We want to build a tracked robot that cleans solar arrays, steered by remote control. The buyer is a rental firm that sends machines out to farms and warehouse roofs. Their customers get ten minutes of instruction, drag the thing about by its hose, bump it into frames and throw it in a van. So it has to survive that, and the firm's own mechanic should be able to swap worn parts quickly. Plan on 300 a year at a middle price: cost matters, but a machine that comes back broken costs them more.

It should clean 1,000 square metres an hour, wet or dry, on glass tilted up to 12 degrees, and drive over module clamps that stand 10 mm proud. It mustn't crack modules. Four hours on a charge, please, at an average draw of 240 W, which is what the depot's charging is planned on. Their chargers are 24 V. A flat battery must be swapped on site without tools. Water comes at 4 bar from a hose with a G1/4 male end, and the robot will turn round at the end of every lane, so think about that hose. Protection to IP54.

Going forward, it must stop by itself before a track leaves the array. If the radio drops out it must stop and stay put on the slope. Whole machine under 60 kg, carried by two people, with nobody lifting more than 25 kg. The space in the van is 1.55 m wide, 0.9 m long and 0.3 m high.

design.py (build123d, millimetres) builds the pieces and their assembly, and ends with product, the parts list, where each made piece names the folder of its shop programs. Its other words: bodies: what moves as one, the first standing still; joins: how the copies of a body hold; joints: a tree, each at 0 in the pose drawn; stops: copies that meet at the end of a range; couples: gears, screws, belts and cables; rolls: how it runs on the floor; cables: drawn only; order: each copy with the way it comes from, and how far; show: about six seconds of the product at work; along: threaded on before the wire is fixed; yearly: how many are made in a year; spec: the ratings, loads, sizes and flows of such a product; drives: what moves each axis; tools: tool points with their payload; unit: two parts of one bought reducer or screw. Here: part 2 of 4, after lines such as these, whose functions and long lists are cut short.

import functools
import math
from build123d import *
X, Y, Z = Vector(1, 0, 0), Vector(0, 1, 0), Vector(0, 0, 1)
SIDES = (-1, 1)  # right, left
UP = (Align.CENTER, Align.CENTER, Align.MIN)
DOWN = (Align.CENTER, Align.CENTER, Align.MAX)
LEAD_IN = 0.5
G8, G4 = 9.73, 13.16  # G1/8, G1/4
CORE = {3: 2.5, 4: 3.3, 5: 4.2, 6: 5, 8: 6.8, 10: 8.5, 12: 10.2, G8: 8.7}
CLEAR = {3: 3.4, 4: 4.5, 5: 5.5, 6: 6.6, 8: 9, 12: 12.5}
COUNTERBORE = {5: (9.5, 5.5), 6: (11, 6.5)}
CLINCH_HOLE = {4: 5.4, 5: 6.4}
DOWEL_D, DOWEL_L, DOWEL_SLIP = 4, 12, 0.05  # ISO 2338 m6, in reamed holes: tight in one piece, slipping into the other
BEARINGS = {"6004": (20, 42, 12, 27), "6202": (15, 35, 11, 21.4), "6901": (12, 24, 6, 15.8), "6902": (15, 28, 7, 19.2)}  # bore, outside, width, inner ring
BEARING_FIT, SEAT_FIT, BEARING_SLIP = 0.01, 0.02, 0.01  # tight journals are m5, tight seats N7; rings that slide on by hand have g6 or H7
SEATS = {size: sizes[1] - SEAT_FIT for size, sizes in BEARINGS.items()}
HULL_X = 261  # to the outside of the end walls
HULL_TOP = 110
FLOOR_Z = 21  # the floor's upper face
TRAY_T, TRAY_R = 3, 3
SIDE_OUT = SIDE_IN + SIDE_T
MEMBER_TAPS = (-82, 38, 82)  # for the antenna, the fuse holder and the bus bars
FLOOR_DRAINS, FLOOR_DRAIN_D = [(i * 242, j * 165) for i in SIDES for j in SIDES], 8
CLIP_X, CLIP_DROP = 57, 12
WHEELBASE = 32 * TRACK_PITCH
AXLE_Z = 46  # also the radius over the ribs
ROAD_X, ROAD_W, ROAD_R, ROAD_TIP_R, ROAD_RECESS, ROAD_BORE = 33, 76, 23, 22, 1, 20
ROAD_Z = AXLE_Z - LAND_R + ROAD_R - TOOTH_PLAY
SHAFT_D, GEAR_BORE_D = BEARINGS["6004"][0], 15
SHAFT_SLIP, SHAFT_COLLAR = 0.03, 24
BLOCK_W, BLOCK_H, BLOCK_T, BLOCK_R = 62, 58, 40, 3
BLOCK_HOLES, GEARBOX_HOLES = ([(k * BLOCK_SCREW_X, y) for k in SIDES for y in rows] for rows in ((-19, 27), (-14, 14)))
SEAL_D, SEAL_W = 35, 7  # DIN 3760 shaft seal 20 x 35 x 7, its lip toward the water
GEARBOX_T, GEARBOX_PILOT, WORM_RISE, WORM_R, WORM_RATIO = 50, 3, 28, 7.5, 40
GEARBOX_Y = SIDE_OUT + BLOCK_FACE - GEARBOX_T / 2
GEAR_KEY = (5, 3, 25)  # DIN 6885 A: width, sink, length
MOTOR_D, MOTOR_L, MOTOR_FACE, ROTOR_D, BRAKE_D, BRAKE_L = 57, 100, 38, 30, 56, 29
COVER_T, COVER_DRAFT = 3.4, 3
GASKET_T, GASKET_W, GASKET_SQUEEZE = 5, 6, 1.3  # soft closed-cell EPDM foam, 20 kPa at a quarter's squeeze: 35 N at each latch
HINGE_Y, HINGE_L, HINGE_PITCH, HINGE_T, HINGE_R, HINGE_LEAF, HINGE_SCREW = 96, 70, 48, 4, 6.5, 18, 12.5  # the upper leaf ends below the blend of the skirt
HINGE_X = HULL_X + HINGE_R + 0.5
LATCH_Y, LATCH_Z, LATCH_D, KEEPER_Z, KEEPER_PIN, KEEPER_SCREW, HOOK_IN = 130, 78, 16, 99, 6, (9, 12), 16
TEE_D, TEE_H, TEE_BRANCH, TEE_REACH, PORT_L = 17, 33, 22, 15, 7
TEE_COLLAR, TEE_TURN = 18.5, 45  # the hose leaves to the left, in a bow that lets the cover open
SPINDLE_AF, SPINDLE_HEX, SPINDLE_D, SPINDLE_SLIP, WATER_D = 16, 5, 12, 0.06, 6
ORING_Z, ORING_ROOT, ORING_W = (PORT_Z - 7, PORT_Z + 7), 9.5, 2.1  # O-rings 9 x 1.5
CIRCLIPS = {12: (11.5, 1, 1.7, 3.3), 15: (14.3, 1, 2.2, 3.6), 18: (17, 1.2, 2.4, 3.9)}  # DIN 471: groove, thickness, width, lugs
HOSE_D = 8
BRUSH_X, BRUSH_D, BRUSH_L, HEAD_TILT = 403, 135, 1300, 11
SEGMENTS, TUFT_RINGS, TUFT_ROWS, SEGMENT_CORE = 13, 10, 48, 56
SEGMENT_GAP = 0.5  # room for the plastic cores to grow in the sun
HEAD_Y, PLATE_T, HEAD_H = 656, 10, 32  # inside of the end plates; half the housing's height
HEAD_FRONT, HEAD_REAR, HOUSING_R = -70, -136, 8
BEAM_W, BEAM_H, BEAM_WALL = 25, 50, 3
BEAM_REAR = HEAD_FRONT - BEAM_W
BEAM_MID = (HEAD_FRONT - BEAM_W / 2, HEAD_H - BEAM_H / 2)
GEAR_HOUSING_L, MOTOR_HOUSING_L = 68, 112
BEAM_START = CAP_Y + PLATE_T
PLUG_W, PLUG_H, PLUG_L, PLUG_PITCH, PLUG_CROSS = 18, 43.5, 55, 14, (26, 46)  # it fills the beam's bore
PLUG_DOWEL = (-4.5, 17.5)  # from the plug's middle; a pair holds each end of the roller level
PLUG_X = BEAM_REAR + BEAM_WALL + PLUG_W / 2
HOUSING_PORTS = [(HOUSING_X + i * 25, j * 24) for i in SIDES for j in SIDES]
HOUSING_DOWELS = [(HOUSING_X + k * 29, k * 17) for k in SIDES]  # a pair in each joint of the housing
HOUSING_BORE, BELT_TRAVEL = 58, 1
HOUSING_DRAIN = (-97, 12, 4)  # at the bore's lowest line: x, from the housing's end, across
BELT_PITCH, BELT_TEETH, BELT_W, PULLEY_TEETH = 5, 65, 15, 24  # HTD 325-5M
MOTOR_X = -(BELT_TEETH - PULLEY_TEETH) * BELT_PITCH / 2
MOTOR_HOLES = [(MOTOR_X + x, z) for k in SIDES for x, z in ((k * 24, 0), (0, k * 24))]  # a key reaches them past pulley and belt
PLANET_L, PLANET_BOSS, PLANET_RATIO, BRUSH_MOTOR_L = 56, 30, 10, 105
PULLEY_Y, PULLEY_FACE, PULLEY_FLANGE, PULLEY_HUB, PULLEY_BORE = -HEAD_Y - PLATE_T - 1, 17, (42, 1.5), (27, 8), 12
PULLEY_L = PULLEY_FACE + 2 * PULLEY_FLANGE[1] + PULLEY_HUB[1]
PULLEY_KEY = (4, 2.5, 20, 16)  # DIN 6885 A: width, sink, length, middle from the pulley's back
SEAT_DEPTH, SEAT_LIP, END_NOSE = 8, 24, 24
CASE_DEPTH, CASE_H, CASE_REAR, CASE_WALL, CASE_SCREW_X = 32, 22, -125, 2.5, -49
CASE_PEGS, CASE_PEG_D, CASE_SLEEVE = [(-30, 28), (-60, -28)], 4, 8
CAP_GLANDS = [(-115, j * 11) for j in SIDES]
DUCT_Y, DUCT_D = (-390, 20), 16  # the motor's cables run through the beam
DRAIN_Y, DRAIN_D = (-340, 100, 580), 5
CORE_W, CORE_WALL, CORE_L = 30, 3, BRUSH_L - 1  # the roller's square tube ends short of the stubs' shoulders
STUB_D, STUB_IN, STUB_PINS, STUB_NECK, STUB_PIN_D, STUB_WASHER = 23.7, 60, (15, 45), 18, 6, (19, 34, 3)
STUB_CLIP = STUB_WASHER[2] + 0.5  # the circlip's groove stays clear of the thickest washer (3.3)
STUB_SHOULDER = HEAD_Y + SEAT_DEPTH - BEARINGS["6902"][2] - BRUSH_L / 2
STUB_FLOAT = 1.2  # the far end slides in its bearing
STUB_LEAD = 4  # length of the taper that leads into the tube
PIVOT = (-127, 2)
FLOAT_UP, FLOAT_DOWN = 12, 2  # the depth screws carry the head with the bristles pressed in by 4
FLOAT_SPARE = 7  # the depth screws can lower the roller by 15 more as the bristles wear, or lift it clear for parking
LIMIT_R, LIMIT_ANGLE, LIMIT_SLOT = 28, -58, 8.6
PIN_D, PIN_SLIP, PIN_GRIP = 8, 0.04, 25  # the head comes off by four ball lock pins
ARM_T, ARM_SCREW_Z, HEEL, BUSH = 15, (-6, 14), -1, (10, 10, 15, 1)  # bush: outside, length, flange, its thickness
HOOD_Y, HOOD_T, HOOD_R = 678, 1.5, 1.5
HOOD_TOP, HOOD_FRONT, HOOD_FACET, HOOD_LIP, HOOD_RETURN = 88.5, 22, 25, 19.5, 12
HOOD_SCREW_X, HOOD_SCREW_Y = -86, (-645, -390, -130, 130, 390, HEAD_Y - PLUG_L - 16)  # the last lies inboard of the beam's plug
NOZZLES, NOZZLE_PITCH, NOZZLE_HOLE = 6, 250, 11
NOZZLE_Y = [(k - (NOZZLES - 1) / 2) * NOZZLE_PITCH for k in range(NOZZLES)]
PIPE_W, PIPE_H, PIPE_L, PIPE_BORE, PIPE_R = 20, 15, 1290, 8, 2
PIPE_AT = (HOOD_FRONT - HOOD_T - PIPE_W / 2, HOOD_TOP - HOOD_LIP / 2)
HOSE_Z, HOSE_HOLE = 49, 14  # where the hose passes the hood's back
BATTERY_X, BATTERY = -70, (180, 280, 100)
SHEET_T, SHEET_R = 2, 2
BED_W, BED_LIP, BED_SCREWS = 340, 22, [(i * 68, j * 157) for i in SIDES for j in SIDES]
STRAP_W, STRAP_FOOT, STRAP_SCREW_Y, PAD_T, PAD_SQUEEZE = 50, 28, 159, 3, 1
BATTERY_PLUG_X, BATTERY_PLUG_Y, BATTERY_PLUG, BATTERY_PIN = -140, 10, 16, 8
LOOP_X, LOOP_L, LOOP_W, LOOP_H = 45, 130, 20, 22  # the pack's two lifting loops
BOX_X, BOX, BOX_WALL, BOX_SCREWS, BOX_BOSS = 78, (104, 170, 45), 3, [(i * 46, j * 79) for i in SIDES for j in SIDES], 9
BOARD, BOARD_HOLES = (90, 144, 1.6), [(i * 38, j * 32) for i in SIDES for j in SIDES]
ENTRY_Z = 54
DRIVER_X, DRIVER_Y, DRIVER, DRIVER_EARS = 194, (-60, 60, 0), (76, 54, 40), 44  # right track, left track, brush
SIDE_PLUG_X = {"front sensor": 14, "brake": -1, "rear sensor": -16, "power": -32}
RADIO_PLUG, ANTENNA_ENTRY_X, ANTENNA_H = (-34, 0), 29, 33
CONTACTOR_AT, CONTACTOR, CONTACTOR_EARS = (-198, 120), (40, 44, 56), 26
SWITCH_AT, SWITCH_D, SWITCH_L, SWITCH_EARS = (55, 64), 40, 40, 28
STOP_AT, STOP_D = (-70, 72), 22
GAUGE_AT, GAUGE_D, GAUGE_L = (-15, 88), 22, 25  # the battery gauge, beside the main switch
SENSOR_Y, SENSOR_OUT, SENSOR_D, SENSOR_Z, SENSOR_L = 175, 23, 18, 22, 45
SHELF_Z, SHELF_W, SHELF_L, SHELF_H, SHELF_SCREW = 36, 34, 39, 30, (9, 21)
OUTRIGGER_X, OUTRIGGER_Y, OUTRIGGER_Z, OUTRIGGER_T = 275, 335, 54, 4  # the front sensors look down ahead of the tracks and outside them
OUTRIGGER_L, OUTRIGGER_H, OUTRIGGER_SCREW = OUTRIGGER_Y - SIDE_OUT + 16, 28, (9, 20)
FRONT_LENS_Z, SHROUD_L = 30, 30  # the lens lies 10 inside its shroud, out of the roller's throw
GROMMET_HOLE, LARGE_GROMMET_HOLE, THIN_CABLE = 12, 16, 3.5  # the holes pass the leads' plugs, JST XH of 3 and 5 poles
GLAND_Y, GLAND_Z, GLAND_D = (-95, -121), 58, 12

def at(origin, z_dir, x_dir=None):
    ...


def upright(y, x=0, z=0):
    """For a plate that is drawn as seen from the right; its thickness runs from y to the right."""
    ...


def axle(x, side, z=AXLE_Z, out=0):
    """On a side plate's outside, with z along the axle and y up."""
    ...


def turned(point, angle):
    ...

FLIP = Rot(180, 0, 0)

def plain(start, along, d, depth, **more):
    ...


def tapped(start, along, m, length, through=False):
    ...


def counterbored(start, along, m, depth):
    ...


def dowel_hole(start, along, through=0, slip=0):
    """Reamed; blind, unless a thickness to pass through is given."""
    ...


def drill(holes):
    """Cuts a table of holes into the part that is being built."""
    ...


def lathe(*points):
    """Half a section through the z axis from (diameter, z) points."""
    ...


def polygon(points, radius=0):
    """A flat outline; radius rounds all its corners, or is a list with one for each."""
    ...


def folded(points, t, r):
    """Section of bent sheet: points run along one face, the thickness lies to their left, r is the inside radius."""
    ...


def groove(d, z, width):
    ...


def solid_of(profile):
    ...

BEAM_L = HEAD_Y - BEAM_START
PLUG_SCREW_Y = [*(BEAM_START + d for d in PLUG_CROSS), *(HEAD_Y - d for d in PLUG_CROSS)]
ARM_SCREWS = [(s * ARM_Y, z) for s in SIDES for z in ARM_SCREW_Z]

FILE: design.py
BEAM_HOLES = [
    *(plain((-BEAM_W / 2, y, 0), X, CLEAR[6], BEAM_WALL) for y in PLUG_SCREW_Y),
    *(plain((-BEAM_W / 2, y, z - BEAM_MID[1]), X, CLEAR[6], BEAM_WALL) for y, z in ARM_SCREWS),
    *(plain((BEAM_W / 2, y, z - BEAM_MID[1]), -X, 12, BEAM_WALL) for y, z in ARM_SCREWS),  # for the screw and its key
    *(plain((-BEAM_W / 2, y, 0), X, DUCT_D, BEAM_WALL) for y in DUCT_Y),
    *(plain((BEAM_W / 2 - BEAM_WALL - DRAIN_D / 2 - 1, y, -BEAM_H / 2), Z, DRAIN_D, BEAM_WALL) for y in DRAIN_Y),
    *(plain((HOOD_SCREW_X - BEAM_MID[0], y, BEAM_H / 2), -Z, 3.3, BEAM_WALL) for y in HOOD_SCREW_Y[1:]),
]


def make_head_beam():
    with BuildPart() as beam:
        with Locations((0, BEAM_START + BEAM_L / 2, 0)):
            Box(BEAM_W, BEAM_L, BEAM_H)
            Box(BEAM_W - 2 * BEAM_WALL, BEAM_L, BEAM_H - 2 * BEAM_WALL, mode=Mode.SUBTRACT)
        drill(BEAM_HOLES)
    return beam.part


PLUG_SCREWS = [(PLUG_X, BEAM_MID[1] + k * PLUG_PITCH / 2) for k in SIDES]
PLUG_DOWELS = [(PLUG_X + PLUG_DOWEL[0], BEAM_MID[1] + k * PLUG_DOWEL[1]) for k in SIDES]
PLUG_HOLES = [
    *(tapped((0, 0, k * PLUG_PITCH / 2), Y, 6, 14) for k in SIDES),
    *(tapped((-PLUG_W / 2, y, 0), X, 6, PLUG_W, True) for y in PLUG_CROSS),
    *(dowel_hole((PLUG_DOWEL[0], 0, k * PLUG_DOWEL[1]), Y, slip=DOWEL_SLIP) for k in SIDES),
]


def make_beam_plug():
    with BuildPart() as plug:
        Box(PLUG_W, PLUG_L, PLUG_H, align=(Align.CENTER, Align.MIN, Align.CENTER))
        drill(PLUG_HOLES)
    return plug.part


ARM_REACH = BEAM_REAR - PIVOT[0]
ARM_TAPS = [tapped((ARM_REACH, z - PIVOT[1], ARM_T / 2), -X, 6, 15) for z in ARM_SCREW_Z]


def arm_outline():
    """About the pivot. The heel stands upright when the head has dropped onto its stops."""
    back = [turned(p, HEAD_TILT + FLOAT_DOWN) for p in [(-11, 14), (-11, -22), (HEEL, -36), (HEEL, -58), (HEEL + 14, -58)]]
    return polygon([(ARM_REACH, 24), *back, (ARM_REACH, -19)], [1, 8, 8, 8, 3, 6, 1])


def arm_slot():
    """The limit pin stands in it; its rear end stops the head's lift."""
    slack = math.degrees((LIMIT_SLOT - PIN_D + PIN_SLIP) / 2 / LIMIT_R)
    with BuildSketch() as slot:
        SlotArc(Edge.make_circle(LIMIT_R, Plane.XY, LIMIT_ANGLE - FLOAT_UP + slack, LIMIT_ANGLE + FLOAT_DOWN + FLOAT_SPARE), LIMIT_SLOT)
    return slot.face()


def make_head_arm():
    with BuildPart() as arm:
        extrude(arm_outline(), ARM_T)
        revolve(solid_of([(BUSH[0] + 2 * LEAD_IN, 0), (BUSH[0], LEAD_IN), (BUSH[0], ARM_T - LEAD_IN), (BUSH[0] + 2 * LEAD_IN, ARM_T)]), mode=Mode.SUBTRACT)
        extrude(arm_slot(), ARM_T, dir=Z, mode=Mode.SUBTRACT)
        drill(ARM_TAPS)
    return arm.part


def housing_outline():
    return polygon([(HEAD_REAR, -HEAD_H), (HEAD_FRONT, -HEAD_H), (HEAD_FRONT, HEAD_H), (HEAD_REAR, HEAD_H)], [HOUSING_R, 2, 2, HOUSING_R])


def housing_section():
    """One extruded profile serves both housings; its ports have the core size of M5."""
    with BuildSketch() as section:
        add(housing_outline())
        with Locations((MOTOR_X, 0)):
            SlotCenterToCenter(2 * BELT_TRAVEL, HOUSING_BORE, mode=Mode.SUBTRACT)
        with Locations(*HOUSING_PORTS):
            Circle(CORE[5] / 2, mode=Mode.SUBTRACT)
    return section.sketch


def housing_holes(length, far_slip):
    """Dowel holes in both faced ends, and a drain."""
    return [
        *(dowel_hole((*p, z), Z * way, slip=slip) for z, way, slip in ((0, 1, DOWEL_SLIP), (length, -1, far_slip)) for p in HOUSING_DOWELS),
        plain((HOUSING_DRAIN[0], -HEAD_H, HOUSING_DRAIN[1]), Y, HOUSING_DRAIN[2], HEAD_H - HOUSING_BORE / 2 + 1),
    ]


GEAR_HOUSING_HOLES = [
    *(plain((*p, z), Z * way, CLEAR[5], GEAR_HOUSING_L / 2) for z, way in ((0, 1), (GEAR_HOUSING_L, -1)) for p in HOUSING_PORTS),
    tapped((HOOD_SCREW_X, HEAD_H, GEAR_HOUSING_L - HEAD_Y - HOOD_SCREW_Y[0]), -Y, 4, 8, True),
    *housing_holes(GEAR_HOUSING_L, DOWEL_SLIP),
]
MOTOR_HOUSING_HOLES = [dict(tapped((*p, z), Z * way, 5, 15), through=True) for z, way in ((0, 1), (MOTOR_HOUSING_L, -1)) for p in HOUSING_PORTS] + housing_holes(MOTOR_HOUSING_L, 0)


def make_gear_housing():
    with BuildPart() as housing:
        extrude(housing_section(), GEAR_HOUSING_L)
        drill(GEAR_HOUSING_HOLES)
    return housing.part


def make_motor_housing():
    with BuildPart() as housing:
        extrude(housing_section(), MOTOR_HOUSING_L)
        drill(MOTOR_HOUSING_HOLES)
    return housing.part


CAP_HOLES = [
    [*(counterbored((*p, PLATE_T), -Z, 6, PLATE_T) for p in PLUG_SCREWS), *(dowel_hole((*p, PLATE_T), -Z, PLATE_T) for p in PLUG_DOWELS + HOUSING_DOWELS)],
    [*(counterbored((*p, 0), Z, 5, PLATE_T) for p in HOUSING_PORTS), *(dict(plain((*p, 0), Z, GLAND_D - 1.5, PLATE_T), tap=GLAND_D, tap_depth=PLATE_T, pitch=1.5) for p in CAP_GLANDS)],
]


def make_motor_cap():
    with BuildPart() as cap:
        extrude(housing_outline(), PLATE_T)
        drill(CAP_HOLES[0] + CAP_HOLES[1])
    return cap.part


def round_nose(rear, half, r):
    """Outline of the belt drive: round about the roller's axis, square with corners r at the rear."""
    with BuildSketch() as outline:
        with BuildLine():
            FilletPolyline((0, half), (rear, half), (rear, -half), (0, -half), radius=r)
            ThreePointArc((0, -half), (half, 0), (0, half))
        make_face()
    return outline.face()


def roller_seat(d):
    return solid_of([(d + 2 * LEAD_IN, 0), (d, LEAD_IN), (d, SEAT_DEPTH), (SEAT_LIP, SEAT_DEPTH), (SEAT_LIP, PLATE_T)])


DRIVE_SEAT = BEARINGS["6902"][1] + BEARING_SLIP  # this bearing is tight on its stub, and slides into the plate with the roller
DRIVE_PLATE_HOLES = [
    *(counterbored((*p, PLATE_T), -Z, 5, PLATE_T) for p in HOUSING_PORTS),
    *(plain((*p, PLATE_T), -Z, CASE_PEG_D + 0.3, PLATE_T) for p in CASE_PEGS),
    tapped((CASE_SCREW_X, 0, PLATE_T), -Z, 6, PLATE_T, True),
    *(dowel_hole((*p, PLATE_T), -Z, PLATE_T) for p in HOUSING_DOWELS),
]
DRIVE_PLATE_SLOTS = [((MOTOR_X, 0), PLANET_BOSS + 0.4, PLATE_T), *((p, *cut) for cut in (COUNTERBORE[5], (CLEAR[5], PLATE_T)) for p in MOTOR_HOLES)]  # middle, width, depth: they tension the belt


def make_drive_plate():
    with BuildPart() as plate:
        extrude(round_nose(HEAD_REAR, HEAD_H, HOUSING_R), PLATE_T, dir=Z)
        revolve(roller_seat(DRIVE_SEAT), mode=Mode.SUBTRACT)
        for middle, width, depth in DRIVE_PLATE_SLOTS:
            with BuildSketch(Plane((*middle, PLATE_T))):
                SlotCenterToCenter(2 * BELT_TRAVEL, width)
            extrude(amount=-depth, mode=Mode.SUBTRACT)
        drill(DRIVE_PLATE_HOLES)
    return plate.part


END_PLATE_HOLES = [*(counterbored((x, -z, PLATE_T), -Z, 6, PLATE_T) for x, z in PLUG_SCREWS), *(dowel_hole((x, -z, PLATE_T), -Z, PLATE_T) for x, z in PLUG_DOWELS)]


def end_plate_outline():
    """Seen from the left, but upside down: the plate's z runs to the left."""
    return polygon([(BEAM_REAR, -HEAD_H), (HEAD_FRONT, -HEAD_H), (-40, -END_NOSE), (END_NOSE, -END_NOSE), (END_NOSE, END_NOSE), (BEAM_REAR, END_NOSE)], [2, 20, 20, END_NOSE - 1, END_NOSE - 1, 6])


def make_end_plate():
    with BuildPart() as plate:
        extrude(end_plate_outline(), PLATE_T)
        revolve(roller_seat(SEATS["6902"]), mode=Mode.SUBTRACT)
        drill(END_PLATE_HOLES)
    return plate.part


def case_body(inset=0):
    def level(z):
        f = z / CASE_DEPTH
        return Pos(0, 0, z) * round_nose(HEAD_REAR + (CASE_REAR - HEAD_REAR) * f + inset, HEAD_H + (CASE_H - HEAD_H) * f - inset, HOUSING_R - inset)

    with BuildPart() as body:
        loft([level(0), level(CASE_DEPTH - inset)], ruled=True)
        fillet(body.faces().sort_by(Axis.Z)[-1].edges(), 3.2 - inset)
    return body.part


def make_side_case():
    with BuildPart() as case:
        with Locations(*CASE_PEGS):
            Cone(CASE_PEG_D / 2, CASE_PEG_D / 2 + 0.3, CASE_DEPTH, align=UP)
        add(case_body(CASE_WALL / 2), mode=Mode.INTERSECT)
        add(case_body() - case_body(CASE_WALL))
        with Locations(*CASE_PEGS):
            Cone(CASE_PEG_D / 2 - 0.1, CASE_PEG_D / 2, 4, align=DOWN)
        with Locations((CASE_SCREW_X, 0)):  # the screw's pillar
            Cone(6, 6.3, CASE_DEPTH - 1, align=UP)
            fillet(case.edges(Select.LAST).filter_by(GeomType.CIRCLE).group_by(Axis.Z)[-1], 1)
            Cone(CASE_SLEEVE / 2 + 0.35, CASE_SLEEVE / 2 + 0.05, CASE_DEPTH, align=UP, mode=Mode.SUBTRACT)
        with Locations((0, -HEAD_H, 0)):  # a drain notch in the rim
            Cylinder(DRAIN_D / 2, 4 * CASE_WALL, rotation=(90, 0, 0), mode=Mode.SUBTRACT)
    return case.part


HOOD_BACK = HEAD_FRONT - HOOD_T
HOOD_SECTION = [
    (HOOD_FRONT - HOOD_RETURN, HOOD_TOP - HOOD_LIP), (HOOD_FRONT, HOOD_TOP - HOOD_LIP), (HOOD_FRONT, HOOD_TOP), (HOOD_BACK + HOOD_FACET, HOOD_TOP),
    (HOOD_BACK, HOOD_TOP - HOOD_FACET), (HOOD_BACK, HEAD_H + HOOD_T), (BEAM_REAR, HEAD_H + HOOD_T),
]
HOOD_HOLES = [*(plain((HOOD_SCREW_X, y, HEAD_H + HOOD_T), -Z, 5, HOOD_T) for y in HOOD_SCREW_Y), plain((HOOD_BACK, 0, HOSE_Z), X, HOSE_HOLE, HOOD_T)]
LIP_HOLES = [plain((HOOD_FRONT, y, PIPE_AT[1]), -X, NOZZLE_HOLE, HOOD_T) for y in NOZZLE_Y]


def make_hood():
    with BuildPart() as hood:
        extrude(Plane.XZ * folded(HOOD_SECTION, HOOD_T, HOOD_R), HOOD_Y, both=True)
        drill(HOOD_HOLES + LIP_HOLES)
    return hood.part


PIPE_HOLES = [
    *(dict(tapped((PIPE_W / 2, y, 0), -X, G8, 7), depth=9) for y in NOZZLE_Y),
    dict(tapped((-PIPE_W / 2, 0, 0), X, G8, 7.5), depth=9),
    *(tapped((0, s * PIPE_L / 2, 0), Y * -s, G8, 10) for s in SIDES),
]


def pipe_section():
    with BuildSketch() as section:
        RectangleRounded(PIPE_W, PIPE_H, PIPE_R)
        Circle(PIPE_BORE / 2, mode=Mode.SUBTRACT)
    return section.sketch


def make_spray_pipe():
    with BuildPart() as pipe:
        extrude(Plane.XZ * pipe_section(), PIPE_L / 2, both=True)
        drill(PIPE_HOLES)
    return pipe.part


CORE_PIN_Z = [s * (BRUSH_L / 2 - d) for s in SIDES for d in STUB_PINS]
CORE_HOLES = [plain((-CORE_W / 2, 0, z), X, STUB_PIN_D, CORE_W) for z in CORE_PIN_Z]
STUB_HOLES = [plain((-STUB_D / 2, 0, -d), X, STUB_PIN_D, STUB_D) for d in STUB_PINS]


def make_roller_tube():
    with BuildPart() as tube:
        with BuildSketch():
            RectangleRounded(CORE_W, CORE_W, 2 * CORE_WALL)
            RectangleRounded(CORE_W - 2 * CORE_WALL, CORE_W - 2 * CORE_WALL, CORE_WALL, mode=Mode.SUBTRACT)
        extrude(amount=CORE_L / 2, both=True)
        drill(CORE_HOLES)
    return tube.part


STUB_JOURNAL = BEARINGS["6902"][0]
TIGHT_D, STUB_BEARING_END = STUB_JOURNAL + BEARING_FIT, STUB_SHOULDER + BEARINGS["6902"][2]
STUB_PULLEY = -PULLEY_Y - BRUSH_L / 2
STUB_BODY = [(STUB_D - 2, -STUB_IN), (STUB_D, STUB_LEAD - STUB_IN), (STUB_D, 0), (STUB_NECK, 0)]
DRIVE_STUB = [*STUB_BODY, (STUB_NECK, STUB_SHOULDER), (TIGHT_D, STUB_SHOULDER), (TIGHT_D, STUB_PULLEY - LEAD_IN), (TIGHT_D - 2 * LEAD_IN, STUB_PULLEY),
              (PULLEY_BORE - SHAFT_SLIP, STUB_PULLEY), (PULLEY_BORE - SHAFT_SLIP, STUB_PULLEY + PULLEY_L - LEAD_IN), (PULLEY_BORE - SHAFT_SLIP - 2 * LEAD_IN, STUB_PULLEY + PULLEY_L)]
IDLE_D, IDLE_CLIP = STUB_JOURNAL - BEARING_SLIP, STUB_BEARING_END + STUB_FLOAT / 2
IDLE_STUB = [*STUB_BODY, (STUB_NECK, STUB_SHOULDER - STUB_FLOAT / 2), (IDLE_D, STUB_SHOULDER - STUB_FLOAT / 2), (IDLE_D, IDLE_CLIP + 2), (IDLE_D - 2 * LEAD_IN, IDLE_CLIP + 2 + LEAD_IN)]
STUB_GROOVES, IDLE_GROOVES = ([(CIRCLIPS[d][0], z, CIRCLIPS[d][1] + 0.1) for d, z in ((STUB_NECK, STUB_CLIP), (STUB_JOURNAL, clip))] for clip in (STUB_BEARING_END, IDLE_CLIP))
STUB_KEY = (STUB_PULLEY + PULLEY_KEY[3], PULLEY_BORE / 2 - PULLEY_KEY[1])  # middle, floor

def make_drive_stub():
    with BuildPart() as stub:
        revolve(solid_of(DRIVE_STUB))
        for cut in STUB_GROOVES:
            revolve(groove(*cut), mode=Mode.SUBTRACT)
        with BuildSketch(Plane((0, STUB_KEY[1], STUB_KEY[0]), x_dir=Z, z_dir=Y)):
            SlotOverall(PULLEY_KEY[2], PULLEY_KEY[0])
        extrude(amount=PULLEY_KEY[0], mode=Mode.SUBTRACT)
        drill(STUB_HOLES)
    return stub.part


def make_idle_stub():
    with BuildPart() as stub:
        revolve(solid_of(IDLE_STUB))
        for cut in IDLE_GROOVES:
            revolve(groove(*cut), mode=Mode.SUBTRACT)
        drill(STUB_HOLES)
    return stub.part


# Sheet pieces

BED_X = BATTERY[0] / 2 + SHEET_R + SHEET_T
BED_SECTION = [(-BED_X, BED_LIP), (-BED_X, 0), (BED_X, 0), (BED_X, BED_LIP)]
BED_HOLES = [*(plain((*p, SHEET_T), -Z, CLEAR[4], SHEET_T) for p in BED_SCREWS), *(plain((0, s * STRAP_SCREW_Y, SHEET_T), -Z, CLEAR[5], SHEET_T) for s in SIDES)]
STRAP_Y, STRAP_H = BATTERY[1] / 2 + 1, BATTERY[2] + PAD_T - PAD_SQUEEZE
STRAP_SECTION = [(-STRAP_Y - STRAP_FOOT, 0), (-STRAP_Y, 0), (-STRAP_Y, STRAP_H), (STRAP_Y, STRAP_H), (STRAP_Y, 0), (STRAP_Y + STRAP_FOOT, 0)]
STRAP_HOLES = [plain((s * STRAP_SCREW_Y, 0, SHEET_T), -Z, CLEAR[6], SHEET_T) for s in SIDES]
SHELF_SECTION = [(0, SHELF_H), (0, 0), (SHELF_L, 0)]
SHELF_HOLES = [plain((SENSOR_OUT, 0, TRAY_T), -Z, SENSOR_D + 0.5, TRAY_T), *(plain((0, k * SHELF_SCREW[0], SHELF_SCREW[1]), X, CLEAR[4], TRAY_T) for k in SIDES)]
OUTRIGGER_SECTION = [(0, OUTRIGGER_H), (0, 0), (OUTRIGGER_L, 0)]
OUTRIGGER_HOLES = [
    plain((OUTRIGGER_Y - SIDE_OUT, 0, OUTRIGGER_T), -Z, SENSOR_D + 0.5, OUTRIGGER_T),
    *(plain((0, k * OUTRIGGER_SCREW[0], OUTRIGGER_SCREW[1]), X, CLEAR[5], OUTRIGGER_T) for k in SIDES),
]
PAD = (STRAP_W - 4, BATTERY[1] - 20, 3)


def make_battery_tray():
    with BuildPart() as tray:
        extrude(Plane.XZ * folded(BED_SECTION, SHEET_T, SHEET_R), BED_W / 2, both=True)
        drill(BED_HOLES)
    return tray.part


def make_battery_strap():
    with BuildPart() as strap:
        extrude(Plane.XZ * folded(STRAP_SECTION, SHEET_T, SHEET_R), STRAP_W / 2, both=True)
        drill(STRAP_HOLES)
    return strap.part


def make_battery_pad():
    with BuildPart() as pad:
        with BuildSketch():
            RectangleRounded(*PAD)
        extrude(amount=PAD_T)
    return pad.part


def make_sensor_bracket():
    with BuildPart() as bracket:
        extrude(Plane.XZ * folded(SHELF_SECTION, TRAY_T, TRAY_R), SHELF_W / 2, both=True)
        drill(SHELF_HOLES)
    return bracket.part


def make_sensor_arm():
    with BuildPart() as arm:
        extrude(Plane.XZ * folded(OUTRIGGER_SECTION, OUTRIGGER_T, OUTRIGGER_T), SHELF_W / 2, both=True)
        drill(OUTRIGGER_HOLES)
    return arm.part


def make_controller_board():
    with BuildPart() as board:
        with BuildSketch():
            Rectangle(*BOARD[:2])
            with Locations(*BOARD_HOLES):
                Circle(1.6, mode=Mode.SUBTRACT)
        extrude(amount=BOARD[2])
    return board.part


# Standard parts

KEY_AF = {4: 3, 5: 4, 6: 5, 8: 6}
CAP_HEAD = {4: 7, 5: 8.5, 6: 10, 8: 13}
BUTTON_HEAD = {4: (7.6, 2.2, 2.5), 5: (9.5, 2.75, 3), 6: (10.5, 3.3, 4)}
NUT_AF = {5: 8, 8: 13, 12: 18}


def hexagon(af, z=0):
    return Pos(0, 0, z) * Face(Wire.make_polygon([turned((af / math.sqrt(3), 0), 60 * k) for k in range(6)]))


def shank(m, length):
    return [(0.76 * m, -length), (m, 0.12 * m - length), (m, 0)]


def make_cap_screw(m, length):
    with BuildPart() as screw:
        revolve(solid_of([*shank(m, length), (CAP_HEAD[m], 0), (CAP_HEAD[m], 0.9 * m), (0.9 * CAP_HEAD[m], m)]))
        extrude(hexagon(KEY_AF[m], m), -0.55 * m, mode=Mode.SUBTRACT)
    return screw.part


def make_button_screw(m, length):
    d, h, key = BUTTON_HEAD[m]
    with BuildPart() as screw:
        with BuildSketch(Plane.XZ):
            with BuildLine():
                Polyline((0.25 * d, h), (0, h), (0, -length), *((a / 2, z) for a, z in shank(m, length)), (d / 2, 0), (d / 2, 0.15 * h))
                RadiusArc((d / 2, 0.15 * h), (0.25 * d, h), -0.55 * d)
            make_face()
        revolve()
        extrude(hexagon(key, h), -0.6 * h, mode=Mode.SUBTRACT)
    return screw.part


def make_tapping_screw(d, length):
    with BuildPart() as screw:
        revolve(solid_of([(0.2 * d, -length), (d, 0.8 * d - length), (d, 0), (1.9 * d, 0), (1.9 * d, 0.45 * d), (1.25 * d, 0.83 * d)]))
        for angle in (0, 90):
            with Locations(Location((0, 0, 0.83 * d), (0, 0, angle))):
                Box(d, 0.22 * d, 0.4 * d, align=DOWN, mode=Mode.SUBTRACT)
    return screw.part


def make_hex_bolt(m, length, head):
    with BuildPart() as bolt:
        revolve(solid_of(shank(m, length)))
        extrude(hexagon(NUT_AF[m]), head)
    return bolt.part


def make_thumb_screw():
    with BuildPart() as screw:
        revolve(solid_of([*shank(5, 10), (10, 0), (10, 7.5), (20, 7.5), (20, 11), (19, 11.5)]))
    return screw.part


def make_set_screw():
    with BuildPart() as screw:
        revolve(solid_of(shank(5, 5)))
        extrude(hexagon(2.5), -2.5, mode=Mode.SUBTRACT)
    return screw.part


def make_lock_pin():
    """Its shoulder lies on z = 0; it is drawn locked, with the two balls out."""
    d, tip = PIN_D - PIN_SLIP, -PIN_GRIP - 8
    with BuildPart() as pin:
        revolve(solid_of([(d - 2, tip), (d, tip + 1), (d, 0), (12, 0), (12, 9), (18, 12), (18, 16.5), (16, 17.5), (8, 17.5), (8, 20.5)]))
        with Locations(*[(k * 3.25, 0, -PIN_GRIP - 1) for k in SIDES]):
            Sphere(1.5)
    return pin.part


def make_dowel():
    with BuildPart() as dowel:
        Cylinder(DOWEL_D / 2, DOWEL_L, align=UP)
        chamfer(dowel.edges().filter_by(GeomType.CIRCLE), 0.4)
    return dowel.part


def make_nut(m, af, h, crown=0):
    with BuildPart() as nut:
        extrude(hexagon(af), h)
        if crown:
            revolve(solid_of([(0.94 * af, h), (0.8 * af, h + crown)]))
        Cylinder(m / 2, h + crown, align=UP, mode=Mode.SUBTRACT)
    return nut.part


def make_ring(bore, outside, width):
    with BuildPart() as ring:
        revolve(lathe((bore, 0), (outside, 0), (outside, width), (bore, width)))
    return ring.part


def make_clinch_nut(m):
    with BuildPart() as nut:
        body = {4: 7.9, 5: 8.7}[m]
        revolve(lathe((m, -0.9), (CLINCH_HOLE[m], -0.9), (CLINCH_HOLE[m], 0), (body, 0), (body, 2), (m, 2)))
    return nut.part


def make_inner_ring(size):
    bore, _, width, ring = BEARINGS[size]
    return make_ring(bore, ring, width)


def make_outer_ring(size):
    """With its balls and the two seals, which lie a little below the faces."""
    _, d, width, ring = BEARINGS[size]
    half = [(ring + 0.1, 0.5), (d - 3.5, 0.5), (d - 3.5, 0), (d - 0.6, 0), (d, 0.3)]
    with BuildPart() as outer:
        revolve(lathe(*half, *((a, width - z) for a, z in half[::-1])))
    return outer.part


def make_circlip(shaft):
    root, t, width, lug = CIRCLIPS[shaft]
    with BuildPart() as clip:
        with BuildSketch():
            with Locations((0, 0.2 * width)):
                Circle(root / 2 + 0.8 * width)
            Rectangle(9.5, root / 2 + lug, align=(Align.CENTER, Align.MAX))
            Circle(root / 2 + lug, mode=Mode.INTERSECT)
            Circle(root / 2, mode=Mode.SUBTRACT)
            Rectangle(3, root, align=(Align.CENTER, Align.MAX), mode=Mode.SUBTRACT)
            with Locations(*[(k * 3.1, -root / 2 - 0.3 * lug) for k in SIDES]):  # for the pliers
                Circle(0.8, mode=Mode.SUBTRACT)
        extrude(amount=t)
    return clip.part


def make_key(width, length):
    with BuildPart() as key:
        with BuildSketch():
            SlotOverall(length, width)
        extrude(amount=width)
    return key.part


def make_spring_pin(d, length):
    with BuildPart() as pin:
        revolve(lathe((0.6 * d, 0), (d - 1.2, 0), (d, 1.3), (d, length - 1.3), (d - 1.2, length), (0.6 * d, length)))
        Box(0.7, d, length, align=(Align.CENTER, Align.MAX, Align.MIN), mode=Mode.SUBTRACT)
    return pin.part


def make_o_ring():
    with BuildPart() as ring:
        Torus(ORING_ROOT / 2 + 0.7, 0.75)
    return ring.part


def make_shaft_seal():
    with BuildPart() as seal:
        revolve(lathe((SHAFT_D, 0), (SEAL_D, 0), (SEAL_D, SEAL_W), (SEAL_D - 3, SEAL_W), (SEAL_D - 3, 2), (SHAFT_D + 4, 2), (SHAFT_D + 4, 6), (SHAFT_D - 0.3, 5)))
    return seal.part


def make_flanged_bush():
    d, length, flange, t = BUSH
    with BuildPart() as bush:
        revolve(lathe((PIN_D + 0.03, t), (flange, t), (flange, 0), (d, 0), (d, t - length + 0.5), (d - 1, t - length), (PIN_D + 0.03, t - length)))
    return bush.part


def make_grommet(hole, bore, sheet):
    """The sheet lies from z = 0 down."""
    with BuildPart() as grommet:
        revolve(lathe((bore, 1.5), (hole + 1.5, 1.5), (hole + 2.5, 0), (hole, 0), (hole, -sheet), (hole + 1.5, -sheet), (hole - 1, -sheet - 1.5), (bore, -sheet - 1.5)))
    return grommet.part


def make_drain_valve():
    """A grommet whose slit skin opens outward only; the skin is drawn shut"""
    with BuildPart() as valve:
        add(make_grommet(FLOOR_DRAIN_D, 5, TRAY_T))
        with Locations((0, 0, 1.5)):
            Cylinder(3, 0.6, align=DOWN)
    return valve.part


def make_cable_gland():
    with BuildPart() as gland:
        revolve(solid_of([(GLAND_D, -PLATE_T), (GLAND_D, 5.5), (15, 5.5), (15, 17), (GLAND_D, 22)]))
        extrude(hexagon(15), 3.5)
        extrude(hexagon(15, 7), 9)
        Cylinder(3.25, 50, mode=Mode.SUBTRACT)
    return gland.part


def make_cable_clip():
    """Its foot lies on z = 0; the loop hangs below the screw."""
    with BuildPart() as clip:
        with Locations((0, -3, 0)):
            Box(10, 18, 1, align=UP)
        with Locations(Location((0, -CLIP_DROP, 4.5), (0, 90, 0))):
            Cylinder(4.4, 10)
            Cylinder(3.3, 10, mode=Mode.SUBTRACT)
        Cylinder(CLEAR[5] / 2, 1, align=UP, mode=Mode.SUBTRACT)
    return clip.part


# Bought units: the track gearmotor lies about the axle (z), with its motor toward -x

WORM = Plane((0, WORM_RISE, 0), x_dir=Y, z_dir=-X)
WORM_WHEEL_R = WORM_RISE - WORM_R - 0.2
MOTOR_END = MOTOR_FACE + MOTOR_L
MOTOR_LEAD = (78, 10, 31)  # behind the axle, above the motor's axis, to its side


def make_track_gearbox():
    with BuildPart() as box:
        with BuildSketch():
            with Locations((0, 11)):
                RectangleRounded(BLOCK_W, 68, 6)
        extrude(amount=GEARBOX_T / 2, both=True)
        with BuildSketch():  # a pilot ring on each face; it holds the inner bearing's outer ring in
            Circle(BEARINGS["6004"][1] / 2 - 0.02)
            Circle(SEAL_D / 2, mode=Mode.SUBTRACT)
        extrude(amount=GEARBOX_T / 2 + GEARBOX_PILOT, both=True)
        revolve(WORM * solid_of([(32, BLOCK_W / 2), (32, MOTOR_FACE)]), Axis(WORM.origin, X))
        revolve(WORM * solid_of([(2 * WORM_R + 2, -24), (2 * WORM_R + 2, 24), (10.1, 24), (10.1, MOTOR_FACE)]), Axis(WORM.origin, X), mode=Mode.SUBTRACT)
        Cylinder(WORM_WHEEL_R + 0.8, 18, mode=Mode.SUBTRACT)
        Cylinder(12.05, GEARBOX_T, mode=Mode.SUBTRACT)
        with Locations(*GEARBOX_HOLES):
            Cylinder(CLEAR[5] / 2, GEARBOX_T, mode=Mode.SUBTRACT)
    return box.part


def make_track_worm_wheel():
    with BuildPart() as wheel:
        Cylinder(12, GEARBOX_T)
        Cylinder(WORM_WHEEL_R, 17)
        Cylinder(GEAR_BORE_D / 2, GEARBOX_T, mode=Mode.SUBTRACT)
        Box(GEAR_KEY[0], GEAR_BORE_D / 2 + 2.3, GEARBOX_T, align=(Align.CENTER, Align.MIN, Align.CENTER), mode=Mode.SUBTRACT)
    return wheel.part


def stator_section(start, end):
    """End shields with their bearings' bores, and the wound stack between them."""
    return lathe((10.1, start), (MOTOR_D, start), (MOTOR_D, start + 14), (MOTOR_D - 1, start + 14), (MOTOR_D - 1, end - 16), (MOTOR_D, end - 16), (MOTOR_D, end), (10.1, end), (10.1, end - 14), (ROTOR_D + 1, end - 14), (ROTOR_D + 1, start + 12), (10.1, start + 12))


def rotor_points(start, end):
    return [(10, start + 12.5), (ROTOR_D, start + 12.5), (ROTOR_D, end - 14.5), (10, end - 14.5)]


def make_track_motor_stator():
    with BuildPart() as stator:
        revolve(WORM * stator_section(MOTOR_FACE, MOTOR_END), Axis(WORM.origin, X))
        with Locations((-MOTOR_LEAD[0], WORM_RISE + MOTOR_LEAD[1], 0)):  # a cable outlet on either side
            for turn in (Location(), FLIP):
                with Locations(turn * Pos(0, 0, 20)):
                    Cylinder(7, MOTOR_LEAD[2] - 20, align=UP)
    return stator.part


def make_track_motor_rotor():
    with BuildPart() as rotor:
        revolve(WORM * solid_of([(2 * WORM_R, -23.5), (2 * WORM_R, 23.5), (10, 23.5), *rotor_points(MOTOR_FACE, MOTOR_END), (10, MOTOR_END + 4), (44, MOTOR_END + 4), (44, MOTOR_END + 8)]), Axis(WORM.origin, X))
    return rotor.part


def make_track_brake():
    with BuildPart() as brake:
        revolve(WORM * solid_of([(BRAKE_D, MOTOR_END), (BRAKE_D, MOTOR_END + BRAKE_L - 2), (BRAKE_D - 4, MOTOR_END + BRAKE_L)]), Axis(WORM.origin, X))
        revolve(WORM * solid_of([(10.5, MOTOR_END), (10.5, MOTOR_END + 3.8), (46, MOTOR_END + 3.8), (46, MOTOR_END + 8.2)]), Axis(WORM.origin, X), mode=Mode.SUBTRACT)
    return brake.part


# The brush gearmotor: its flange lies on z = 0, its shaft points to +z

PULLEY_BACK = -PULLEY_Y - HEAD_Y


def make_brush_gearbox():
    with BuildPart() as box:
        revolve(lathe((15.1, 2), (PLANET_BOSS, 2), (PLANET_BOSS, 0), (MOTOR_D, 0), (MOTOR_D, -PLANET_L), (10.1, -PLANET_L), (10.1, 8 - PLANET_L), (44, 8 - PLANET_L), (44, -20), (15.1, -20)))
        with Locations(*[(x - MOTOR_X, z) for x, z in MOTOR_HOLES]):
            Cylinder(2.5, 10, align=DOWN, mode=Mode.SUBTRACT)
    return box.part


def make_brush_planet_carrier():
    with BuildPart() as carrier:
        revolve(solid_of([(43, 8.3 - PLANET_L), (43, -20.3), (15, -20.3), (15, PULLEY_BACK), (PULLEY_BORE, PULLEY_BACK), (PULLEY_BORE, PULLEY_BACK + PULLEY_L - LEAD_IN), (PULLEY_BORE - 1, PULLEY_BACK + PULLEY_L)]))
        revolve(solid_of([(10.4, -PLANET_L), (10.4, -28)]), mode=Mode.SUBTRACT)
        with BuildSketch(Plane((0, STUB_KEY[1], PULLEY_BACK + PULLEY_KEY[3]), x_dir=Z, z_dir=Y)):
            SlotOverall(PULLEY_KEY[2], PULLEY_KEY[0])
        extrude(amount=PULLEY_KEY[0])
    return carrier.part


def make_brush_motor_stator():
    with BuildPart() as stator:
        revolve(FLIP * stator_section(PLANET_L, PLANET_L + BRUSH_MOTOR_L))
    return stator.part


def make_brush_motor_rotor():
    with BuildPart() as rotor:
        revolve(FLIP * solid_of([(10, 29), *rotor_points(PLANET_L, PLANET_L + BRUSH_MOTOR_L), (10, PLANET_L + BRUSH_MOTOR_L - 2)]))
    return rotor.part


PULLEY_R, BELT_LAND, BELT_BACK, BELT_TOOTH = PULLEY_TEETH * BELT_PITCH / (2 * math.pi), 0.57, 1.2, 1.5
SET_SCREW_Z = PULLEY_L - PULLEY_HUB[1] / 2
SET_SCREWS = [(Y, STUB_KEY[1] + PULLEY_KEY[0]), (X, PULLEY_BORE / 2)]  # way out, radius of the tip


def make_pulley():
    with BuildPart() as pulley:
        with BuildSketch(Plane.XY.offset(PULLEY_FLANGE[1])):
            Circle(PULLEY_R - BELT_LAND - 0.03)
            with PolarLocations(PULLEY_R - BELT_LAND, PULLEY_TEETH):
                Circle(BELT_TOOTH + 0.15, mode=Mode.SUBTRACT)
        extrude(amount=PULLEY_FACE)
        with Locations((0, 0, 0), (0, 0, PULLEY_FLANGE[1] + PULLEY_FACE)):
            Cylinder(PULLEY_FLANGE[0] / 2, PULLEY_FLANGE[1], align=UP)
        with Locations((0, 0, PULLEY_L)):
            Cylinder(PULLEY_HUB[0] / 2, PULLEY_HUB[1], align=DOWN)
        Cylinder(PULLEY_BORE / 2, PULLEY_L, align=UP, mode=Mode.SUBTRACT)
        Box(PULLEY_KEY[0], PULLEY_BORE / 2 + 1.8, PULLEY_L, align=(Align.CENTER, Align.MIN, Align.MIN), mode=Mode.SUBTRACT)
        for way, _ in SET_SCREWS:
            with Locations(at((0, 0, SET_SCREW_Z), way, Z)):
                Cylinder(2.5, PULLEY_HUB[0], align=UP, mode=Mode.SUBTRACT)
    return pulley.part


def make_brush_belt():
    wrap, run, r = PULLEY_TEETH * BELT_PITCH / 2, -MOTOR_X, PULLEY_R - BELT_LAND

    def tooth(s):
        """Middle of the tooth that lies s along the belt, from the front of the roller's pulley."""
        lap, s = divmod(s + wrap / 2, wrap + run)
        bend = min(s / PULLEY_R, math.pi)
        x, y = run / 2 + r * math.sin(bend) - (s - bend * PULLEY_R), -r * math.cos(bend)
        return (-x - run / 2, -y) if lap % 2 else (x - run / 2, y)

    with BuildPart() as belt:
        with BuildSketch():
            with Locations((MOTOR_X / 2, 0)):
                SlotCenterToCenter(run, 2 * (PULLEY_R + BELT_BACK))
                SlotCenterToCenter(run, 2 * r, mode=Mode.SUBTRACT)
            with Locations(*[tooth(k * BELT_PITCH) for k in range(BELT_TEETH)]):
                Circle(BELT_TOOTH)
        extrude(amount=BELT_W / 2, both=True)
    return belt.part


def make_brush_segment():
    """Nylon tufts in staggered rings on a core with a square bore; the tufts are drawn solid"""
    length, step = BRUSH_L / SEGMENTS, 360 / TUFT_ROWS
    ring = length / TUFT_RINGS
    tufts = polygon([turned((r, 0), (k + f) * step) for k in range(TUFT_ROWS) for r, f in ((SEGMENT_CORE / 2 + 2, -0.5), (BRUSH_D / 2, -0.3), (BRUSH_D / 2, 0.3))])
    with BuildPart() as segment:
        with Locations((0, 0, length / 2)):
            Cylinder(SEGMENT_CORE / 2, length - SEGMENT_GAP)
        extrude([Location((0, 0, k * ring + 0.5), (0, 0, 0.4 * k * step)) * tufts for k in range(TUFT_RINGS)], ring - 1)
        with BuildSketch():
            RectangleRounded(CORE_W + 0.3, CORE_W + 0.3, CORE_WALL)
        extrude(amount=length, mode=Mode.SUBTRACT)
    return segment.part


# Hinges and latch


def hinge_leaf(way, knuckles):
    """About the pin (x); the leaf runs up (1) or down (-1) along y, on a wall that lies behind the pin."""
    back = HULL_X - HINGE_X
    with BuildPart() as leaf:
        with BuildSketch(Plane.XY.offset(back)):
            with Locations((0, way * (HINGE_LEAF + HINGE_R + 0.5) / 2)):
                RectangleRounded(HINGE_L, HINGE_LEAF - HINGE_R - 0.5, 2)
            for x, length in knuckles:
                with Locations((x, way * 5.5)):
                    Rectangle(length, 9)
            with Locations(*[(k * HINGE_PITCH / 2, way * HINGE_SCREW) for k in SIDES]):
                Circle(CLEAR[5] / 2, mode=Mode.SUBTRACT)
        extrude(amount=HINGE_T)
        for x, length in knuckles:
            with Locations((x, 0, 0)):
                Cylinder(HINGE_R, length, rotation=(0, 90, 0))
        if way > 0:
            Cylinder(3.02, HINGE_L, rotation=(0, 90, 0), mode=Mode.SUBTRACT)
        else:
            Cylinder(3, HINGE_L, rotation=(0, 90, 0))
    return leaf.part


def make_fixed_leaf():
    return hinge_leaf(-1, [(k * (HINGE_L / 2 - 10), 20) for k in SIDES])


def make_moving_leaf():
    return hinge_leaf(1, [(0, HINGE_L - 40.4)])


KEEPER_PAD = Rot(-COVER_DRAFT, 0, 0) * Pos(0, KEEPER_SCREW[1], -COVER_T)
HOOK_T, HOOK_R = 3, KEEPER_Z - LATCH_Z + KEEPER_PIN / 2


def make_latch_housing():
    with BuildPart() as housing:
        revolve(lathe((9.1, 3), (20, 3), (22, 0), (LATCH_D, 0), (LATCH_D, 0.3 - HOOK_IN), (9.1, 0.3 - HOOK_IN)))
    return housing.part


def make_latch_wing():
    with BuildPart() as wing:
        revolve(solid_of([(9, -HOOK_IN), (9, 3.2), (16, 3.2), (14, 8)]))
        with BuildSketch(Plane.XY.offset(7)):
            SlotOverall(30, 6, rotation=90)
        extrude(amount=10)
        with Locations((0, 0, -HOOK_IN)):
            Box(6, 6, HOOK_T - 0.2, align=DOWN)
        with Locations((0, 0, -HOOK_IN - HOOK_T)):
            Cylinder(2, 13, align=UP, mode=Mode.SUBTRACT)
    return wing.part


def make_latch_hook():
    with BuildPart() as hook:
        with BuildSketch():
            with BuildLine():
                CenterArc((0, 0), HOOK_R + 5, 55, 70)
                CenterArc((0, 0), HOOK_R, 68, 24)
                Line(turned((HOOK_R + 5, 0), 125), turned((HOOK_R + 3.3, 0), 125))
                ThreePointArc(turned((HOOK_R + 3.3, 0), 125), turned((HOOK_R + 1.6, 0), 108), turned((HOOK_R, 0), 92))  # the ramp draws the cover down
                Polyline(turned((HOOK_R, 0), 68), (0, 6), (6, 0), turned((HOOK_R + 5, 0), 55))
            make_face()
            Circle(9)
            Rectangle(6.05, 6.05, mode=Mode.SUBTRACT)
        extrude(amount=HOOK_T)
    return hook.part


def make_latch_keeper():
    """As on the rear wall, from the hull's top: its pad leans with the skirt."""
    with BuildPart() as keeper:
        with BuildSketch(Plane(KEEPER_PAD)):
            RectangleRounded(2 * KEEPER_SCREW[0] + 10, 12, 3)
        extrude(amount=-8)
        with BuildSketch(Plane.XY.offset(-GASKET_W - 1)):
            with Locations((0, (KEEPER_Z - HULL_TOP + KEEPER_SCREW[1]) / 2)):
                SlotCenterToCenter(HULL_TOP - KEEPER_Z + KEEPER_SCREW[1], 10, rotation=90)
        extrude(amount=-4)
        with Locations((0, KEEPER_Z - HULL_TOP, -GASKET_W - 2)):
            Cylinder(KEEPER_PIN / 2, HOOK_IN + HOOK_T - GASKET_W + 2, align=DOWN)
        with Locations(*[KEEPER_PAD * Pos(k * KEEPER_SCREW[0], 0, 0) for k in SIDES]):
            Cylinder(2, 8, align=DOWN, mode=Mode.SUBTRACT)
    return keeper.part


# Water fittings


def make_water_tee():
    with BuildPart() as tee:
        revolve(solid_of([(TEE_COLLAR, 0), (TEE_COLLAR, 6), (TEE_D, 7), (TEE_D, TEE_H - 4), (TEE_COLLAR, TEE_H - 3), (TEE_COLLAR, TEE_H)]))
        with Locations(at((0, 0, TEE_BRANCH), X)):
            Cylinder(TEE_D / 2 - 0.4, TEE_REACH, align=UP)
        with Locations(at((TEE_REACH, 0, TEE_BRANCH), X)):
            Cylinder(TEE_COLLAR / 2, 3, align=DOWN)
        drill([plain((0, 0, 0), Z, 9, TEE_H), plain((TEE_REACH, 0, TEE_BRANCH), -X, 8, TEE_REACH), plain((0, 0, 0), Z, G4, PORT_L + 1), plain((0, 0, TEE_H), -Z, G4, PORT_L + 1), plain((TEE_REACH, 0, TEE_BRANCH), -X, G4, PORT_L + 1)])
    return tee.part


def make_screw_plug(d, length, collar):
    with BuildPart() as plug:
        revolve(solid_of([(d - 1.5, -length), (d, 0.75 - length), (d, 0), (collar, 0), (collar, 3)]))
        extrude(hexagon(5, 3), -5, mode=Mode.SUBTRACT)
    return plug.part


FITTING_H, FITTING_GRIP = 21, 18.5


def make_push_in_fitting(d, length, af):
    with BuildPart() as fitting:
        revolve(solid_of([(d, -length), (d, 0), (13.8, 0), (13.8, 17.5), (12, 18.5), (10, 18.5), (10, 19.7), (14, 19.7), (14, FITTING_H)]))
        extrude(hexagon(af), 5.5)
        revolve(solid_of([(WATER_D, -length), (WATER_D, FITTING_H - FITTING_GRIP), (HOSE_D + 0.1, FITTING_H - FITTING_GRIP), (HOSE_D + 0.1, FITTING_H)]), mode=Mode.SUBTRACT)
    return fitting.part


INLET_L = 13


def make_inlet_adapter():
    with BuildPart() as adapter:
        extrude(hexagon(17), INLET_L)
        Cylinder(G8 / 2, 4.5, align=DOWN)
        revolve(solid_of([(WATER_D, -4.5), (WATER_D, 3), (G4, 3), (G4, INLET_L)]), mode=Mode.SUBTRACT)
    return adapter.part


NOZZLE_L, NOZZLE_THREAD, NOZZLE_NUT_H = 15, 6, 4.5


def make_nozzle():
    """It is turned until its fan lies along the roller, and locked by its nut."""
    with BuildPart() as nozzle:
        revolve(solid_of([(G8, -7), (G8, NOZZLE_THREAD), (9, NOZZLE_THREAD), (9, NOZZLE_L - 1.5), (7, NOZZLE_L)]))
        extrude(hexagon(10, NOZZLE_THREAD), 4.5)
        revolve(solid_of([(5, -7), (5, NOZZLE_L - 5), (1.2, NOZZLE_L - 3), (1.2, NOZZLE_L)]), mode=Mode.SUBTRACT)
        with Locations((0, 0, NOZZLE_L)):  # the slit spreads the fan along the roller
            Box(12, 1.6, 2, align=DOWN, mode=Mode.SUBTRACT)
    return nozzle.part


def make_nozzle_nut():
    with BuildPart() as nut:
        Cylinder(8.25, 1.2, align=UP)
        extrude(hexagon(13), NOZZLE_NUT_H)
        Cylinder(G8 / 2, NOZZLE_NUT_H, align=UP, mode=Mode.SUBTRACT)
    return nut.part


# Electric units


def make_battery():
    with BuildPart() as pack:
        Box(*BATTERY, align=UP)
        fillet(pack.edges().filter_by(Axis.Z), 8)
        chamfer(pack.faces().sort_by(Axis.Z)[-1].edges(), 2)
        with Locations(*[(BATTERY_PLUG_X - BATTERY_X, s * BATTERY_PLUG_Y, BATTERY[2]) for s in SIDES]):  # a socket for each pole
            Cylinder(BATTERY_PIN / 2, 13, align=DOWN, mode=Mode.SUBTRACT)
        loop = folded([(-LOOP_L / 2, -2), (LOOP_H - LOOP_L / 2, LOOP_H), (LOOP_L / 2 - LOOP_H, LOOP_H), (LOOP_L / 2, -2)], 1.5, LOOP_H)
        for k in SIDES:
            extrude(Plane((k * LOOP_X, 0, BATTERY[2]), Y, X) * loop, LOOP_W / 2, both=True)
    return pack.part


def make_battery_plug():
    with BuildPart() as plug:
        Box(BATTERY_PLUG, BATTERY_PLUG, BATTERY_PLUG, align=UP)
        chamfer(plug.faces().sort_by(Axis.Z)[-1].edges(), 2)
        Cylinder(BATTERY_PIN / 2 + 0.02, 12, align=DOWN)
    return plug.part


def flanged_case(size, ears):
    """A case on a base plate 4 thick with a screw hole at each end."""
    with BuildPart() as case:
        with BuildSketch():
            RectangleRounded(2 * ears + 10, size[1], 3)
            with Locations(*[(k * ears, 0) for k in SIDES]):
                Circle(CLEAR[4] / 2, mode=Mode.SUBTRACT)
        extrude(amount=4)
        with BuildSketch():
            RectangleRounded(*size[:2], 2)
        extrude(amount=size[2])
    return case.part


DRIVER_TERMINALS = {"hall": -22, "phases": -4, "supply": 33}  # along x, on its top


def make_motor_driver():
    with BuildPart() as driver:
        add(flanged_case(DRIVER, DRIVER_EARS))
        with Locations(*[(x, 0, DRIVER[2]) for x in DRIVER_TERMINALS.values()]):
            Box(9, 24, 3, align=UP)
        with Locations(*[(0, k * DRIVER[1] / 2, z) for k in SIDES for z in range(10, 36, 6)]):  # cooling ribs
            Box(DRIVER[0] - 8, 8, 3, mode=Mode.SUBTRACT)
    return driver.part


def make_contactor():
    return flanged_case(CONTACTOR, CONTACTOR_EARS)


FUSE_EARS, BUS_EARS, TERMINAL_H = (MEMBER_TAPS[2] - MEMBER_TAPS[1]) / 2, MEMBER_TAPS[2], 20


def make_fuse_holder():
    return flanged_case((2 * FUSE_EARS - 12, 24, TERMINAL_H), FUSE_EARS)


FUSE, FUSE_SINK = (19, 5, 12), 7  # ISO 8820-3 type C


def make_bus_bars():
    with BuildPart() as block:
        add(flanged_case((2 * BUS_EARS - 12, 26, TERMINAL_H), BUS_EARS))
        with Locations(*[(y, 0, TERMINAL_H) for y in DRIVER_Y]):  # a fuse's socket for each driver
            Box(FUSE[0], FUSE[1] - 0.04, FUSE_SINK, align=DOWN, mode=Mode.SUBTRACT)
    return block.part


def make_branch_fuse():
    with BuildPart() as fuse:
        Box(*FUSE, align=UP)
        chamfer(fuse.faces().sort_by(Axis.Z)[-1].edges(), 0.8)
    return fuse.part


DRIVER_ENTRIES = [at((BOX[0] / 2, y, ENTRY_Z - FLOOR_Z), X) for y in DRIVER_Y]
BOX_ENTRIES = [at((x, s * BOX[1] / 2, ENTRY_Z - FLOOR_Z), Y * s) for s, more in zip(SIDES, ([ANTENNA_ENTRY_X], [])) for x in [*SIDE_PLUG_X.values(), *more]]


def make_control_box():
    with BuildPart() as box:
        with BuildSketch():
            RectangleRounded(*BOX[:2], 6)
        extrude(amount=BOX[2])
        with BuildSketch(Plane.XY.offset(BOX_WALL)):
            RectangleRounded(BOX[0] - 2 * BOX_WALL, BOX[1] - 2 * BOX_WALL, 3)
            with Locations(*BOX_SCREWS):
                Circle(5, mode=Mode.SUBTRACT)
        extrude(amount=BOX[2], mode=Mode.SUBTRACT)
        with Locations(*[(*p, BOX_WALL) for p in BOARD_HOLES]):
            Cylinder(3.5, BOX_BOSS, align=UP)
            Cylinder(1.15, BOX_BOSS, align=UP, mode=Mode.SUBTRACT)
        with Locations(*BOX_SCREWS):
            Cylinder(CLEAR[4] / 2, BOX[2], align=UP, mode=Mode.SUBTRACT)
        for entries, d in ((BOX_ENTRIES, GROMMET_HOLE), (DRIVER_ENTRIES, LARGE_GROMMET_HOLE)):
            with Locations(*entries):
                Cylinder(d / 2, BOX_WALL, align=DOWN, mode=Mode.SUBTRACT)
    return box.part


def make_control_box_lid():
    with BuildPart() as lid:
        with BuildSketch():
            RectangleRounded(*BOX[:2], 6)
            with Locations(*BOX_SCREWS):
                Circle(CLEAR[4] / 2, mode=Mode.SUBTRACT)
        extrude(amount=BOX_WALL)
    return lid.part


RECEIVER = (36, 22, 8)


def make_radio_receiver():
    with BuildPart() as receiver:
        Box(*RECEIVER, align=DOWN)
        fillet(receiver.edges().filter_by(Axis.Z), 2)
    return receiver.part


def make_antenna():
    with BuildPart() as antenna:
        revolve(solid_of([*shank(4, 6), (12, 0), (12, 9), (7, 12), (5, ANTENNA_H - 1), (3, ANTENNA_H)]))
    return antenna.part


def make_sensor_shroud():
    with BuildPart() as shroud:
        extrude(hexagon(24), 4)
        Cylinder(11, SHROUD_L, align=UP)
        Cylinder(SENSOR_D / 2, SHROUD_L, align=UP, mode=Mode.SUBTRACT)
    return shroud.part


def make_edge_sensor():
    with BuildPart() as sensor:
        revolve(lathe((0, 1), (14, 1), (14, 0), (SENSOR_D, 0), (SENSOR_D, SENSOR_L - 5), (SENSOR_D - 2, SENSOR_L - 5), (SENSOR_D - 4, SENSOR_L), (0, SENSOR_L)))
    return sensor.part


def make_main_switch():
    with BuildPart() as switch:
        with BuildSketch():
            RectangleRounded(2 * SWITCH_EARS + 12, SWITCH_D + 10, 8)
            with Locations(*[(k * SWITCH_EARS, 0) for k in SIDES]):
                Circle(CLEAR[4] / 2, mode=Mode.SUBTRACT)
        extrude(amount=4)
        Cylinder(SWITCH_D / 2, SWITCH_L, align=DOWN)
        Cylinder(4.05, 20, mode=Mode.SUBTRACT)
    return switch.part


def make_main_switch_knob():
    with BuildPart() as knob:
        revolve(solid_of([(8, -9.8), (8, 4.2), (36, 4.2), (34, 9)]))
        with BuildSketch(Plane.XY.offset(8)):
            SlotOverall(34, 9, rotation=90)
        extrude(amount=13)
    return knob.part


STOP_L, STOP_TRAVEL = 47, 5


def make_stop_button():
    with BuildPart() as button:
        revolve(lathe((0, -STOP_L), (STOP_D - 1, -STOP_L), (STOP_D - 1, -13), (STOP_D, -13), (STOP_D, 0), (29.5, 0), (28, 11), (14.1, 11), (14.1, -4), (0, -4)))
    return button.part


def make_stop_button_head():
    with BuildPart() as head:
        revolve(solid_of([(14, 2), (14, 11 + STOP_TRAVEL), (30, 11 + STOP_TRAVEL), (30, 26), (24, 31), (10, 33)]))
    return head.part

def make_battery_gauge():
    with BuildPart() as gauge:
        revolve(solid_of([(GAUGE_D - 1, -GAUGE_L), (GAUGE_D - 1, -13), (GAUGE_D, -13), (GAUGE_D, 0), (29, 0), (28, 6)]))
        with BuildSketch(Plane.XY.offset(6)):  # the display, and the sounder's mouths under it
            with Locations((0, 2)):
                RectangleRounded(18, 10, 1)
            with Locations((0, -8)), GridLocations(4, 0, 3, 1):
                Circle(1)
        extrude(amount=-0.6, mode=Mode.SUBTRACT)
    return gauge.part


INLINE_L = 44


def make_inline_plug(d, cable):
    """A coupled pair, along z about its middle."""
    half = [(cable + 1.5, -INLINE_L / 2), (d - 3, 10 - INLINE_L / 2), (d - 2, -5), (d, -5)]
    with BuildPart() as plug:
        revolve(solid_of([*half, *((a, -z) for a, z in half[::-1])]))
    return plug.part


# Places

GEARMOTORS = [upright(s * GEARBOX_Y, WHEELBASE / 2, AXLE_Z) for s in SIDES]
DRIVES = [axle(WHEELBASE / 2, s) for s in SIDES]
IDLERS = [axle(-WHEELBASE / 2, s) for s in SIDES]
ROADS = [axle(k * ROAD_X, s, ROAD_Z) for s in SIDES for k in SIDES]
